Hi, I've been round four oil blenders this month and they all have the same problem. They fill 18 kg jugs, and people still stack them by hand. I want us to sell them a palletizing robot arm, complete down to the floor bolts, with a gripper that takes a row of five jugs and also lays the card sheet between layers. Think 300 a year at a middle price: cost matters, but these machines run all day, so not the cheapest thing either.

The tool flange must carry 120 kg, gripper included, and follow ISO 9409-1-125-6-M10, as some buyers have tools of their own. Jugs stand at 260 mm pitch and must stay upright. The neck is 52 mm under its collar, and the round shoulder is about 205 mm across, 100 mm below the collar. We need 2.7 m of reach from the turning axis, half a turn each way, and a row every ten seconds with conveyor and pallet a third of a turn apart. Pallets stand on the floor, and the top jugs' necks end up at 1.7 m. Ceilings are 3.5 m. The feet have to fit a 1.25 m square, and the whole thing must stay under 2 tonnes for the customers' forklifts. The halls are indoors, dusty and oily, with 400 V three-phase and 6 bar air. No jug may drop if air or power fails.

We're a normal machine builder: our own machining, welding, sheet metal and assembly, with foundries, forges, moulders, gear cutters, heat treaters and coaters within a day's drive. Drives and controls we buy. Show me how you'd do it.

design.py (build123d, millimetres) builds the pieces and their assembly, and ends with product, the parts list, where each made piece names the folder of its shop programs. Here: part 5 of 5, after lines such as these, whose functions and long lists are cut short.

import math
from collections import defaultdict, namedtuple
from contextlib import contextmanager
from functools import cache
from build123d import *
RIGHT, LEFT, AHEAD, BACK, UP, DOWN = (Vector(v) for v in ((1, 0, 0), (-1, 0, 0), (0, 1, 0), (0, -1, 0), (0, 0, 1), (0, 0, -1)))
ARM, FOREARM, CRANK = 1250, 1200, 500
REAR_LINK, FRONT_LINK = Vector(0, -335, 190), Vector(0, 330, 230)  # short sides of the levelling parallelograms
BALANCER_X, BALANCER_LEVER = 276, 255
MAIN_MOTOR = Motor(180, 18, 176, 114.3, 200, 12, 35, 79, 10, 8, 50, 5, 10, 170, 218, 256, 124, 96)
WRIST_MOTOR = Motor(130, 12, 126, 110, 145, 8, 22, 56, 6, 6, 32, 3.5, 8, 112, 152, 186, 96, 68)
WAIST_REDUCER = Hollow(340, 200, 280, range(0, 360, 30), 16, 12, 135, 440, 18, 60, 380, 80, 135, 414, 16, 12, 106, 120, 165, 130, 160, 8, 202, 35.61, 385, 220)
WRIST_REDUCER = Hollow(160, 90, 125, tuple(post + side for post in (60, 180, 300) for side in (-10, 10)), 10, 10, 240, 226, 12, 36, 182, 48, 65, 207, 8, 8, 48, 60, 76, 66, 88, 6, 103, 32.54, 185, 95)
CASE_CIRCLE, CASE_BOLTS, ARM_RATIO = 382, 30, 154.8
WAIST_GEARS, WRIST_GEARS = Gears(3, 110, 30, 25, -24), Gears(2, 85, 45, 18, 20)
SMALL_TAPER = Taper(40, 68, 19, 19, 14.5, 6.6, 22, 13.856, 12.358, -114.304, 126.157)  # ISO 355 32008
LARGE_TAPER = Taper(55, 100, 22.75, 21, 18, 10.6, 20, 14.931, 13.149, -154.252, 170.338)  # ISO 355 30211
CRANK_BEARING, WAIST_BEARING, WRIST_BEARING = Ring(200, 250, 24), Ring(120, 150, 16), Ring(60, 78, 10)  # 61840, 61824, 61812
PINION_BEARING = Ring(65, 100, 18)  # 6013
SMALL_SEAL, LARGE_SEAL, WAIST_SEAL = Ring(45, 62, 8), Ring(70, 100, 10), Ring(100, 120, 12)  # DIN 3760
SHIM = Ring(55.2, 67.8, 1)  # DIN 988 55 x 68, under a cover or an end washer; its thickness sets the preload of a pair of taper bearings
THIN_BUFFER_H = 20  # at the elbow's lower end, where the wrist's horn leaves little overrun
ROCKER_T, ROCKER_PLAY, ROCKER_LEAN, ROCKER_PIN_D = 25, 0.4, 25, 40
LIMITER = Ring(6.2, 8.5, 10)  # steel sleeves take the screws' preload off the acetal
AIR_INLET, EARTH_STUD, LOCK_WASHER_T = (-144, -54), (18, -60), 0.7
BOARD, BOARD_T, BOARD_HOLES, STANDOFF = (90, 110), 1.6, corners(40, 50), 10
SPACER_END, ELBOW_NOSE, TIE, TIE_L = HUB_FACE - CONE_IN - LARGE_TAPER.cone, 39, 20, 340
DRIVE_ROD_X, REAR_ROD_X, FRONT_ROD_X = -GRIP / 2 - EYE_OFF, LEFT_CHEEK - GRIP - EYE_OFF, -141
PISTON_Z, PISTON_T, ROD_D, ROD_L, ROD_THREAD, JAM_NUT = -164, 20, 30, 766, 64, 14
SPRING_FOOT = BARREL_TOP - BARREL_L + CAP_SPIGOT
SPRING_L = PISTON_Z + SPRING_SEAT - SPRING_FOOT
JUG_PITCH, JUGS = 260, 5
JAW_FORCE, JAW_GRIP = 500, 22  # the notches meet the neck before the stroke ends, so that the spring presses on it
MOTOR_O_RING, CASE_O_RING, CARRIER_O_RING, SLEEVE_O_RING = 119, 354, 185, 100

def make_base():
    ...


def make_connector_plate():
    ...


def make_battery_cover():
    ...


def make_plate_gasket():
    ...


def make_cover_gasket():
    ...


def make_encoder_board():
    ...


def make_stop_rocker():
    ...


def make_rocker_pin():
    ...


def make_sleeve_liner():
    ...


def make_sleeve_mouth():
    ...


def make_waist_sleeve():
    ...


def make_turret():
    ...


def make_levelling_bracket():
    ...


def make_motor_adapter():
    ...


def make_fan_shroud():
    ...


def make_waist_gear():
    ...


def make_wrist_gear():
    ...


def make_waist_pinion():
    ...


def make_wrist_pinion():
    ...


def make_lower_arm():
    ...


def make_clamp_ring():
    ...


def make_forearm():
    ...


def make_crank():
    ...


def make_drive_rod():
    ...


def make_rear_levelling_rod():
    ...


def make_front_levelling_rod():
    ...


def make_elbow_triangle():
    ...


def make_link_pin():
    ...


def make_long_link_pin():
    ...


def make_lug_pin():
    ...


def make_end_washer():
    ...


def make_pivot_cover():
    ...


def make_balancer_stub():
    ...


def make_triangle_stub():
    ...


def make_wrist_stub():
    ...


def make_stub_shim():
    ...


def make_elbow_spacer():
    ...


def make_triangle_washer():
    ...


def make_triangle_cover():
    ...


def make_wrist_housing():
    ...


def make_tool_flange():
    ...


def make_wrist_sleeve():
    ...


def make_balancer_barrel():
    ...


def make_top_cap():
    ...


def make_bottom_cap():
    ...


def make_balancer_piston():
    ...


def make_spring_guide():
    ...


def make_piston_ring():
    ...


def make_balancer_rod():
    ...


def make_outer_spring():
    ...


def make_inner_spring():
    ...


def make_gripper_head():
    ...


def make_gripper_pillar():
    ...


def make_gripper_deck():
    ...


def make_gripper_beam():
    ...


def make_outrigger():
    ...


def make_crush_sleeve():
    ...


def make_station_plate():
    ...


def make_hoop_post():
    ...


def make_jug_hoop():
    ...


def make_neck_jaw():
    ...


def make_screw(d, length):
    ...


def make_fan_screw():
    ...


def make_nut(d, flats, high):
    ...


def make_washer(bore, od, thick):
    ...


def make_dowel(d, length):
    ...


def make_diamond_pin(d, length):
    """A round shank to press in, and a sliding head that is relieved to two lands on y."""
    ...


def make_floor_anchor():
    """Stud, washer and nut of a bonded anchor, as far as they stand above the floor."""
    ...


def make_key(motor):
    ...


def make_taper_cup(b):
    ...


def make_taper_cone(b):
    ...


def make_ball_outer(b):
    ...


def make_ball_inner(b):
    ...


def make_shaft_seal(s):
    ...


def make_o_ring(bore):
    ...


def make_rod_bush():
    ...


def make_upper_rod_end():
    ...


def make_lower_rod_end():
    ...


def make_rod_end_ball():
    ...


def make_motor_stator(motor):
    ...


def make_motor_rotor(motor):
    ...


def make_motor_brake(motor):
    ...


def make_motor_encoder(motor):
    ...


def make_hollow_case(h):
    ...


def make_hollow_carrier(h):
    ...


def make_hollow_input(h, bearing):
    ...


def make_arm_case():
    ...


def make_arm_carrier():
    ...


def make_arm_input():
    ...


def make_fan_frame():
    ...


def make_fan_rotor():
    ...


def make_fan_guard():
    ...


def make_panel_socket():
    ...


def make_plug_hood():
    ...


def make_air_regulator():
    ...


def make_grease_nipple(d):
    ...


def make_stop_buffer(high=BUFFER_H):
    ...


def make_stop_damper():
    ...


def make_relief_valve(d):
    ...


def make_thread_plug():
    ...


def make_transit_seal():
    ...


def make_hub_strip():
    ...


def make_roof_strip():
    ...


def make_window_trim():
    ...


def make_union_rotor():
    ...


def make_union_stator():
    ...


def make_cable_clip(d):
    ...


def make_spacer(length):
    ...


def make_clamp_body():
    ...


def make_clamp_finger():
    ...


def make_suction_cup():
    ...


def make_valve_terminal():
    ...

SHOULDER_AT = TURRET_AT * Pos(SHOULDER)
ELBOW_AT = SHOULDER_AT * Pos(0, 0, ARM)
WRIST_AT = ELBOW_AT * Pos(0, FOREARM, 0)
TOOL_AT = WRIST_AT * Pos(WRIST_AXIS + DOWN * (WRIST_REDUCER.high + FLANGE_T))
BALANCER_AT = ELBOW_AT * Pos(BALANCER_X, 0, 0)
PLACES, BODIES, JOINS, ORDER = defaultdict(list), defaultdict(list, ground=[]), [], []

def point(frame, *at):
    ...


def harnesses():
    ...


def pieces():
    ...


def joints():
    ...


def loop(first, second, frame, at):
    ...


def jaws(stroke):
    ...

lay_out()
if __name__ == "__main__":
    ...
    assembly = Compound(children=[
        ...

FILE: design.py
        *[place * make_base() for place in PLACES["Base"]],  # Base
        *[place * make_turret() for place in PLACES["Turret"]],  # Turret
        *[place * make_motor_adapter() for place in PLACES["Motor adapter"]],  # Motor adapter
        *[place * make_levelling_bracket() for place in PLACES["Levelling bracket"]],  # Levelling bracket
        *[place * make_elbow_triangle() for place in PLACES["Elbow triangle"]],  # Elbow triangle
        *[place * make_crank() for place in PLACES["Crank"]],  # Crank
        *[place * make_drive_rod() for place in PLACES["Drive rod"]],  # Drive rod
        *[place * make_rear_levelling_rod() for place in PLACES["Rear levelling rod"]],  # Rear levelling rod
        *[place * make_front_levelling_rod() for place in PLACES["Front levelling rod"]],  # Front levelling rod
        *[place * make_lower_arm() for place in PLACES["Lower arm"]],  # Lower arm
        *[place * make_forearm() for place in PLACES["Forearm"]],  # Forearm
        *[place * make_wrist_housing() for place in PLACES["Wrist housing"]],  # Wrist housing
        *[place * make_link_pin() for place in PLACES["Link pin"]],  # Link pin
        *[place * make_long_link_pin() for place in PLACES["Long link pin"]],  # Long link pin
        *[place * make_lug_pin() for place in PLACES["Lug pin"]],  # Lug pin
        *[place * make_balancer_stub() for place in PLACES["Balancer stub"]],  # Balancer stub
        *[place * make_triangle_stub() for place in PLACES["Triangle stub"]],  # Triangle stub
        *[place * make_wrist_stub() for place in PLACES["Wrist stub"]],  # Wrist stub
        *[place * make_end_washer() for place in PLACES["End washer"]],  # End washer
        *[place * make_triangle_washer() for place in PLACES["Triangle washer"]],  # Triangle washer
        *[place * make_elbow_spacer() for place in PLACES["Elbow spacer"]],  # Elbow spacer
        *[place * make_tool_flange() for place in PLACES["Tool flange"]],  # Tool flange
        *[place * make_waist_sleeve() for place in PLACES["Waist sleeve"]],  # Waist sleeve
        *[place * make_wrist_sleeve() for place in PLACES["Wrist sleeve"]],  # Wrist sleeve
        *[place * make_balancer_piston() for place in PLACES["Balancer piston"]],  # Balancer piston
        *[place * make_pivot_cover() for place in PLACES["Pivot cover"]],  # Pivot cover
        *[place * make_triangle_cover() for place in PLACES["Triangle cover"]],  # Triangle cover
        *[place * make_waist_gear() for place in PLACES["Waist gear"]],  # Waist gear
        *[place * make_waist_pinion() for place in PLACES["Waist pinion"]],  # Waist pinion
        *[place * make_wrist_gear() for place in PLACES["Wrist gear"]],  # Wrist gear
        *[place * make_wrist_pinion() for place in PLACES["Wrist pinion"]],  # Wrist pinion
        *[place * make_balancer_barrel() for place in PLACES["Balancer barrel"]],  # Balancer barrel
        *[place * make_top_cap() for place in PLACES["Top cap"]],  # Top cap
        *[place * make_bottom_cap() for place in PLACES["Bottom cap"]],  # Bottom cap
        *[place * make_balancer_rod() for place in PLACES["Balancer rod"]],  # Balancer rod
        *[place * make_outer_spring() for place in PLACES["Outer spring"]],  # Outer spring
        *[place * make_inner_spring() for place in PLACES["Inner spring"]],  # Inner spring
        *[place * make_fan_shroud() for place in PLACES["Fan shroud"]],  # Fan shroud
        *[place * make_battery_cover() for place in PLACES["Battery cover"]],  # Battery cover
        *[place * make_connector_plate() for place in PLACES["Connector plate"]],  # Connector plate
        *[place * make_plate_gasket() for place in PLACES["Plate gasket"]],  # Plate gasket
        *[place * make_cover_gasket() for place in PLACES["Cover gasket"]],  # Cover gasket
        *[place * make_piston_ring() for place in PLACES["Piston ring"]],  # Piston ring
        *[place * make_sleeve_liner() for place in PLACES["Sleeve liner"]],  # Sleeve liner
        *[place * make_sleeve_mouth() for place in PLACES["Sleeve mouth"]],  # Sleeve mouth
        *[place * make_encoder_board() for place in PLACES["Encoder board"]],  # Encoder board
        *[place * make_gripper_head() for place in PLACES["Gripper head"]],  # Gripper head
        *[place * make_gripper_pillar() for place in PLACES["Gripper pillar"]],  # Gripper pillar
        *[place * make_gripper_deck() for place in PLACES["Gripper deck"]],  # Gripper deck
        *[place * make_gripper_beam() for place in PLACES["Gripper beam"]],  # Gripper beam
        *[place * make_outrigger() for place in PLACES["Outrigger"]],  # Outrigger
        *[place * make_station_plate() for place in PLACES["Station plate"]],  # Station plate
        *[place * make_hoop_post() for place in PLACES["Hoop post"]],  # Hoop post
        *[place * make_jug_hoop() for place in PLACES["Jug hoop"]],  # Jug hoop
        *[place * make_neck_jaw() for place in PLACES["Neck jaw"]],  # Neck jaw
        *[place * make_crush_sleeve() for place in PLACES["Crush sleeve"]],  # Crush sleeve
        *[place * make_stop_rocker() for place in PLACES["Stop rocker"]],  # Stop rocker
        *[place * make_rocker_pin() for place in PLACES["Rocker pin"]],  # Rocker pin
        *[place * make_clamp_ring() for place in PLACES["Clamp ring"]],  # Clamp ring
        *[place * make_stub_shim() for place in PLACES["Stub shim"]],  # Stub shim
        *[place * make_spring_guide() for place in PLACES["Spring guide"]],  # Spring guide
        *[place * make_floor_anchor() for place in PLACES["Floor anchor"]],  # Floor anchor
        *[place * make_dowel(12, 30) for place in PLACES["Dowel 12x30"]],  # Dowel 12x30
        *[place * make_diamond_pin(12, 30) for place in PLACES["Diamond pin 12x30"]],  # Diamond pin 12x30
        *[place * make_diamond_pin(10, 20) for place in PLACES["Diamond pin 10x20"]],  # Diamond pin 10x20
        *[place * make_washer(21, 37, 3) for place in PLACES["Washer M20"]],  # Washer M20
        *[place * make_washer(8.4, 30, 3) for place in PLACES["Large washer M8"]],  # Large washer M8
        *[place * make_nut(12, 18, 10.8) for place in PLACES["Nut M12"]],  # Nut M12
        *[place * make_nut(30, 46, JAM_NUT) for place in PLACES["Jam nut M30"]],  # Jam nut M30
        *[place * make_nut(3, 5.5, STANDOFF) for place in PLACES["Standoff"]],  # Standoff
        *[place * make_screw(6, 10) for place in PLACES["Earth screw"]],  # Earth screw
        *[place * make_screw(TIE, TIE_L) for place in PLACES["Tie screw"]],  # Tie screw
        *[place * make_washer(*SHIM) for place in PLACES["Shim ring"]],  # Shim ring
        *[place * make_washer(6.4, 11, LOCK_WASHER_T) for place in PLACES["Earth lock washer"]],  # Earth lock washer
        *[place * make_fan_screw() for place in PLACES["Fan screw"]],  # Fan screw
        *[place * make_motor_stator(MAIN_MOTOR) for place in PLACES["Main motor stator"]],  # Main motor stator
        *[place * make_motor_rotor(MAIN_MOTOR) for place in PLACES["Main motor rotor"]],  # Main motor rotor
        *[place * make_motor_brake(MAIN_MOTOR) for place in PLACES["Main motor brake"]],  # Main motor brake
        *[place * make_motor_encoder(MAIN_MOTOR) for place in PLACES["Main motor encoder"]],  # Main motor encoder
        *[place * make_key(MAIN_MOTOR) for place in PLACES["Main motor key"]],  # Main motor key
        *[place * make_motor_stator(WRIST_MOTOR) for place in PLACES["Wrist motor stator"]],  # Wrist motor stator
        *[place * make_motor_rotor(WRIST_MOTOR) for place in PLACES["Wrist motor rotor"]],  # Wrist motor rotor
        *[place * make_motor_brake(WRIST_MOTOR) for place in PLACES["Wrist motor brake"]],  # Wrist motor brake
        *[place * make_motor_encoder(WRIST_MOTOR) for place in PLACES["Wrist motor encoder"]],  # Wrist motor encoder
        *[place * make_key(WRIST_MOTOR) for place in PLACES["Wrist motor key"]],  # Wrist motor key
        *[place * make_hollow_case(WAIST_REDUCER) for place in PLACES["Waist reducer case"]],  # Waist reducer case
        *[place * make_hollow_carrier(WAIST_REDUCER) for place in PLACES["Waist reducer carrier"]],  # Waist reducer carrier
        *[place * make_hollow_input(WAIST_REDUCER, WAIST_BEARING) for place in PLACES["Waist reducer input"]],  # Waist reducer input
        *[place * make_hollow_case(WRIST_REDUCER) for place in PLACES["Wrist reducer case"]],  # Wrist reducer case
        *[place * make_hollow_carrier(WRIST_REDUCER) for place in PLACES["Wrist reducer carrier"]],  # Wrist reducer carrier
        *[place * make_hollow_input(WRIST_REDUCER, WRIST_BEARING) for place in PLACES["Wrist reducer input"]],  # Wrist reducer input
        *[place * make_arm_case() for place in PLACES["Arm reducer case"]],  # Arm reducer case
        *[place * make_arm_carrier() for place in PLACES["Arm reducer carrier"]],  # Arm reducer carrier
        *[place * make_arm_input() for place in PLACES["Arm reducer input"]],  # Arm reducer input
        *[place * make_ball_outer(WAIST_BEARING) for place in PLACES["Waist bearing outer"]],  # Waist bearing outer
        *[place * make_ball_inner(WAIST_BEARING) for place in PLACES["Waist bearing inner"]],  # Waist bearing inner
        *[place * make_ball_outer(WRIST_BEARING) for place in PLACES["Wrist bearing outer"]],  # Wrist bearing outer
        *[place * make_ball_inner(WRIST_BEARING) for place in PLACES["Wrist bearing inner"]],  # Wrist bearing inner
        *[place * make_ball_outer(CRANK_BEARING) for place in PLACES["Crank bearing outer"]],  # Crank bearing outer
        *[place * make_ball_inner(CRANK_BEARING) for place in PLACES["Crank bearing inner"]],  # Crank bearing inner
        *[place * make_ball_outer(PINION_BEARING) for place in PLACES["Pinion bearing outer"]],  # Pinion bearing outer
        *[place * make_ball_inner(PINION_BEARING) for place in PLACES["Pinion bearing inner"]],  # Pinion bearing inner
        *[place * make_taper_cup(SMALL_TAPER) for place in PLACES["Small cup"]],  # Small cup
        *[place * make_taper_cone(SMALL_TAPER) for place in PLACES["Small cone"]],  # Small cone
        *[place * make_taper_cup(LARGE_TAPER) for place in PLACES["Large cup"]],  # Large cup
        *[place * make_taper_cone(LARGE_TAPER) for place in PLACES["Large cone"]],  # Large cone
        *[place * make_shaft_seal(SMALL_SEAL) for place in PLACES["Small seal"]],  # Small seal
        *[place * make_shaft_seal(LARGE_SEAL) for place in PLACES["Large seal"]],  # Large seal
        *[place * make_shaft_seal(WAIST_SEAL) for place in PLACES["Waist seal"]],  # Waist seal
        *[place * make_o_ring(WAIST_REDUCER.case_ring) for place in PLACES["Waist case O-ring"]],  # Waist case O-ring
        *[place * make_o_ring(WAIST_REDUCER.carrier_ring) for place in PLACES["Waist carrier O-ring"]],  # Waist carrier O-ring
        *[place * make_o_ring(WRIST_REDUCER.case_ring) for place in PLACES["Wrist case O-ring"]],  # Wrist case O-ring
        *[place * make_o_ring(WRIST_REDUCER.carrier_ring) for place in PLACES["Wrist carrier O-ring"]],  # Wrist carrier O-ring
        *[place * make_o_ring(CARRIER_O_RING) for place in PLACES["Carrier O-ring"]],  # Carrier O-ring
        *[place * make_o_ring(SLEEVE_O_RING) for place in PLACES["Sleeve O-ring"]],  # Sleeve O-ring
        *[place * make_o_ring(MOTOR_O_RING) for place in PLACES["Motor O-ring"]],  # Motor O-ring
        *[place * make_o_ring(CASE_O_RING) for place in PLACES["Case O-ring"]],  # Case O-ring
        *[place * make_rod_end_ball() for place in PLACES["Upper ball"]],  # Upper ball
        *[place * make_rod_end_ball() for place in PLACES["Lower ball"]],  # Lower ball
        *[place * make_upper_rod_end() for place in PLACES["Upper rod end"]],  # Upper rod end
        *[place * make_lower_rod_end() for place in PLACES["Lower rod end"]],  # Lower rod end
        *[place * make_rod_bush() for place in PLACES["Rod bush"]],  # Rod bush
        *[place * make_fan_frame() for place in PLACES["Fan frame"]],  # Fan frame
        *[place * make_fan_rotor() for place in PLACES["Fan rotor"]],  # Fan rotor
        *[place * make_fan_guard() for place in PLACES["Fan guard"]],  # Fan guard
        *[place * make_panel_socket() for place in PLACES["Panel socket"]],  # Panel socket
        *[place * make_plug_hood() for place in PLACES["Plug hood"]],  # Plug hood
        *[place * make_air_regulator() for place in PLACES["Air regulator"]],  # Air regulator
        *[place * make_grease_nipple(6) for place in PLACES["Grease nipple"]],  # Grease nipple
        *[place * make_grease_nipple(8) for place in PLACES["Grease nipple M8"]],  # Grease nipple M8
        *[place * make_relief_valve(6) for place in PLACES["Relief valve M6"]],  # Relief valve M6
        *[place * make_relief_valve(8) for place in PLACES["Relief valve M8"]],  # Relief valve M8
        *[place * make_union_stator() for place in PLACES["Union stator"]],  # Union stator
        *[place * make_union_rotor() for place in PLACES["Union rotor"]],  # Union rotor
        *[place * make_stop_buffer() for place in PLACES["Stop buffer"]],  # Stop buffer
        *[place * make_stop_buffer(THIN_BUFFER_H) for place in PLACES["Thin stop buffer"]],  # Thin stop buffer
        *[place * make_stop_damper() for place in PLACES["Stop damper"]],  # Stop damper
        *[place * make_thread_plug() for place in PLACES["Thread plug"]],  # Thread plug
        *[place * make_washer(*LIMITER) for place in PLACES["Limiter sleeve"]],  # Limiter sleeve
        *[place * make_transit_seal() for place in PLACES["Transit seal"]],  # Transit seal
        *[place * make_hub_strip() for place in PLACES["Hub wear strip"]],  # Hub wear strip
        *[place * make_roof_strip() for place in PLACES["Roof wear strip"]],  # Roof wear strip
        *[place * make_window_trim() for place in PLACES["Window trim"]],  # Window trim
        *[place * make_clamp_body() for place in PLACES["Clamp body"]],  # Clamp body
        *[place * make_clamp_finger() for place in PLACES["Clamp finger"]],  # Clamp finger
        *[place * make_suction_cup() for place in PLACES["Suction cup"]],  # Suction cup
        *[place * make_valve_terminal() for place in PLACES["Valve terminal"]],  # Valve terminal
        *[place * make_cable_clip(11) for place in PLACES["Cable clip 11"]],  # Cable clip 11
        *[place * make_cable_clip(19) for place in PLACES["Cable clip 19"]],  # Cable clip 19
        *[place * make_cable_clip(23) for place in PLACES["Cable clip 23"]],  # Cable clip 23
        *[place * make_cable_clip(34) for place in PLACES["Cable clip 34"]],  # Cable clip 34
        *[place * make_spacer(25) for place in PLACES["Spacer 25"]],  # Spacer 25
        *[place * make_spacer(40) for place in PLACES["Spacer 40"]],  # Spacer 40
        *[place * make_spacer(80) for place in PLACES["Spacer 80"]],  # Spacer 80
        *[place * make_screw(3, 6) for place in PLACES["Screw M3x6"]],  # Screw M3x6
        *[place * make_screw(4, 8) for place in PLACES["Screw M4x8"]],  # Screw M4x8
        *[place * make_screw(4, 10) for place in PLACES["Screw M4x10"]],  # Screw M4x10
        *[place * make_screw(5, 10) for place in PLACES["Screw M5x10"]],  # Screw M5x10
        *[place * make_screw(5, 16) for place in PLACES["Screw M5x16"]],  # Screw M5x16
        *[place * make_screw(6, 10) for place in PLACES["Screw M6x10"]],  # Screw M6x10
        *[place * make_screw(6, 12) for place in PLACES["Screw M6x12"]],  # Screw M6x12
        *[place * make_screw(6, 16) for place in PLACES["Screw M6x16"]],  # Screw M6x16
        *[place * make_screw(6, 20) for place in PLACES["Screw M6x20"]],  # Screw M6x20
        *[place * make_screw(6, 25) for place in PLACES["Screw M6x25"]],  # Screw M6x25
        *[place * make_screw(6, 35) for place in PLACES["Screw M6x35"]],  # Screw M6x35
        *[place * make_screw(8, 12) for place in PLACES["Screw M8x12"]],  # Screw M8x12
        *[place * make_screw(8, 16) for place in PLACES["Screw M8x16"]],  # Screw M8x16
        *[place * make_screw(8, 20) for place in PLACES["Screw M8x20"]],  # Screw M8x20
        *[place * make_screw(8, 25) for place in PLACES["Screw M8x25"]],  # Screw M8x25
        *[place * make_screw(8, 30) for place in PLACES["Screw M8x30"]],  # Screw M8x30
        *[place * make_screw(8, 35) for place in PLACES["Screw M8x35"]],  # Screw M8x35
        *[place * make_screw(8, 40) for place in PLACES["Screw M8x40"]],  # Screw M8x40
        *[place * make_screw(8, 60) for place in PLACES["Screw M8x60"]],  # Screw M8x60
        *[place * make_screw(8, 80) for place in PLACES["Screw M8x80"]],  # Screw M8x80
        *[place * make_screw(10, 25) for place in PLACES["Screw M10x25"]],  # Screw M10x25
        *[place * make_screw(10, 30) for place in PLACES["Screw M10x30"]],  # Screw M10x30
        *[place * make_screw(10, 35) for place in PLACES["Screw M10x35"]],  # Screw M10x35
        *[place * make_screw(10, 100) for place in PLACES["Screw M10x100"]],  # Screw M10x100
        *[place * make_screw(12, 20) for place in PLACES["Screw M12x20"]],  # Screw M12x20
        *[place * make_screw(12, 40) for place in PLACES["Screw M12x40"]],  # Screw M12x40
        *[place * make_screw(12, 50) for place in PLACES["Screw M12x50"]],  # Screw M12x50
        *[place * make_screw(12, 60) for place in PLACES["Screw M12x60"]],  # Screw M12x60
        *[place * make_screw(16, 50) for place in PLACES["Screw M16x50"]],  # Screw M16x50
        *[place * make_screw(16, 60) for place in PLACES["Screw M16x60"]],  # Screw M16x60
        *[place * make_screw(16, 130) for place in PLACES["Screw M16x130"]],  # Screw M16x130
        *[place * make_screw(16, 140) for place in PLACES["Screw M16x140"]],  # Screw M16x140
        *[place * make_screw(20, 55) for place in PLACES["Screw M20x55"]],  # Screw M20x55
    ])

    product = {
        "name": "Four-axis palletizing robot, 120 kg",
        "yearly": 300,
        "pieces": pieces(),
        "bodies": BODIES,
        "joins": JOINS,
        "joints": joints(),
        "stops": [{"joint": "stop rocker", "at": at, "between": ["Stop rocker-1", f"Stop damper-{k}"]} for k, at in ((1, 0), (2, 2 * ROCKER_LEAN))],
        "followers": [{"joint": "stop rocker", "between": ["Stop rocker-1", "Turret-1"], "pushed": True}],
        "loops": [loop("drive rod", "forearm", ELBOW_AT, (DRIVE_ROD_X, -CRANK, 0)), loop("rear rod", "triangle", ELBOW_AT, REAR_LINK + RIGHT * REAR_ROD_X),
                  loop("front rod", "wrist", WRIST_AT, FRONT_LINK + RIGHT * FRONT_ROD_X), loop("piston", "turret", SHOULDER_AT, (BALANCER_X, 0, BALANCER_LEVER))],
        "couples": [
            {"follows": "waist gear", "drive": "waist", "ratio": -WAIST_REDUCER.ratio, "between": ["Waist reducer input-1", "Waist reducer carrier-1"], "unit": True},
            {"follows": "waist rotor", "drive": "waist gear", "ratio": -WAIST_GEARS.wheel / WAIST_GEARS.pinion, "between": ["Waist pinion-1", "Waist gear-1"]},
            {"follows": "shoulder rotor", "drive": "shoulder", "ratio": -ARM_RATIO, "between": ["Arm reducer input-1", "Arm reducer carrier-1"], "unit": True},
            {"follows": "elbow rotor", "drive": "elbow", "ratio": -ARM_RATIO, "between": ["Arm reducer input-2", "Arm reducer carrier-2"], "unit": True},
            {"follows": "wrist gear", "drive": "wrist", "ratio": WRIST_REDUCER.ratio, "between": ["Wrist reducer input-1", "Wrist reducer carrier-1"], "unit": True},
            {"follows": "wrist rotor", "drive": "wrist gear", "ratio": -WRIST_GEARS.wheel / WRIST_GEARS.pinion, "between": ["Wrist pinion-1", "Wrist gear-1"]},
            *[{"follows": f"jaw {k}b", "drive": f"jaw {k}a", "ratio": 1, "between": [f"Clamp finger-{2 * k}", f"Clamp finger-{2 * k - 1}"], "unit": True} for k in range(1, JUGS + 1)]],

        "springs": [{"copy": f"{spring}-1", "from": ["barrel", point(BALANCER_AT, 0, 0, SPRING_FOOT)], "to": ["piston", point(BALANCER_AT, 0, 0, SPRING_FOOT + SPRING_L)]} for spring in ("Outer spring", "Inner spring")],
        # Motor torque x ratio x 0.8, and no more than the reducer's rating.
        # Weight and payload ask 5,400 N m of the shoulder at most, 1,700 N m net of the balancer, and 2,500 N m of the elbow.
        "drives": [{"joint": "waist", "by": ["Main motor stator-1", "Main motor rotor-1"], "rated": 3100, "peak": 7800, "speed": 130, "brake": True},
                   {"joint": "shoulder", "by": ["Main motor stator-2", "Main motor rotor-2"], "rated": 4300, "peak": 10700, "speed": 110, "brake": True},
                   {"joint": "elbow", "by": ["Main motor stator-3", "Main motor rotor-3"], "rated": 4300, "peak": 10700, "speed": 110, "brake": True},
                   {"joint": "wrist", "by": ["Wrist motor stator-1", "Wrist motor rotor-1"], "rated": 400, "peak": 1100, "speed": 290, "brake": True},
                   *[{"joint": f"jaw {k}a", "by": [f"Clamp body-{k}", f"Clamp finger-{2 * k - 1}"], "rated": JAW_FORCE, "peak": JAW_FORCE, "speed": 150} for k in range(1, JUGS + 1)]],
        "tools": [{"on": "Tool flange-1", "at": point(TOOL_AT), "payload_kg": 120}],
        # All rails come from the controller's cabinet, which fuses them, and whose two-channel stop circuit cuts the drives and lets the brakes close.
        # Drives J1 to J3: 400 V, 17 A each (43 A peak), power socket, a screened cable of 4 mm2 to each motor's M23 plug. Drive J4: 400 V, 4 A (11 A peak), 0.75 mm2.
        # Brakes: 24 V, 1 A each at most, one output an axis, power socket, a 600 V pair of 0.5 mm2 in the same cables. Screens are earthed at the socket's frame and the plugs' shells.
        # Encoders: 24 V from the signal socket to the encoder board, which makes 5 V, 0.6 A in all, and adds 3.6 V from its cell; one screened cable to each M12 plug, which loses 0.08 V at most.
        # Fans: 24 V, 0.28 A each, signal socket. Valve terminal with its pressure switch: 24 V, 0.25 A and IO-Link, signal socket. Air: 6 bar from the regulator. Both pass the rotary union.
        "harnesses": harnesses(),
        "order": ORDER,
        "show": [{"move": {"shoulder": 32, "elbow": -48}, "seconds": 1.2}, {"move": jaws(JAW_GRIP), "seconds": 0.4}, {"move": {"shoulder": 5, "elbow": -15}, "seconds": 0.9},
                 {"move": {"waist": -115, "wrist": 110}, "seconds": 1.3}, {"move": {"shoulder": 50, "elbow": -72}, "seconds": 1.1}, {"move": jaws(0), "seconds": 0.4},
                 {"move": {"shoulder": 0, "elbow": 0}, "seconds": 1}, {"move": {"waist": 0, "wrist": 0}, "seconds": 1.2}],
        "stands": False,
        "mounted": [f"Foot plate-{k}" for k in range(1, 5)] + [f"Floor anchor-{k}" for k in range(1, 13)],
        "spec": {"grams": 1480000, "loads": [{"on": "Tool flange-1", "newtons": 1180}], "mates": [["Tool flange-1", "PCD 125"]]},
    }
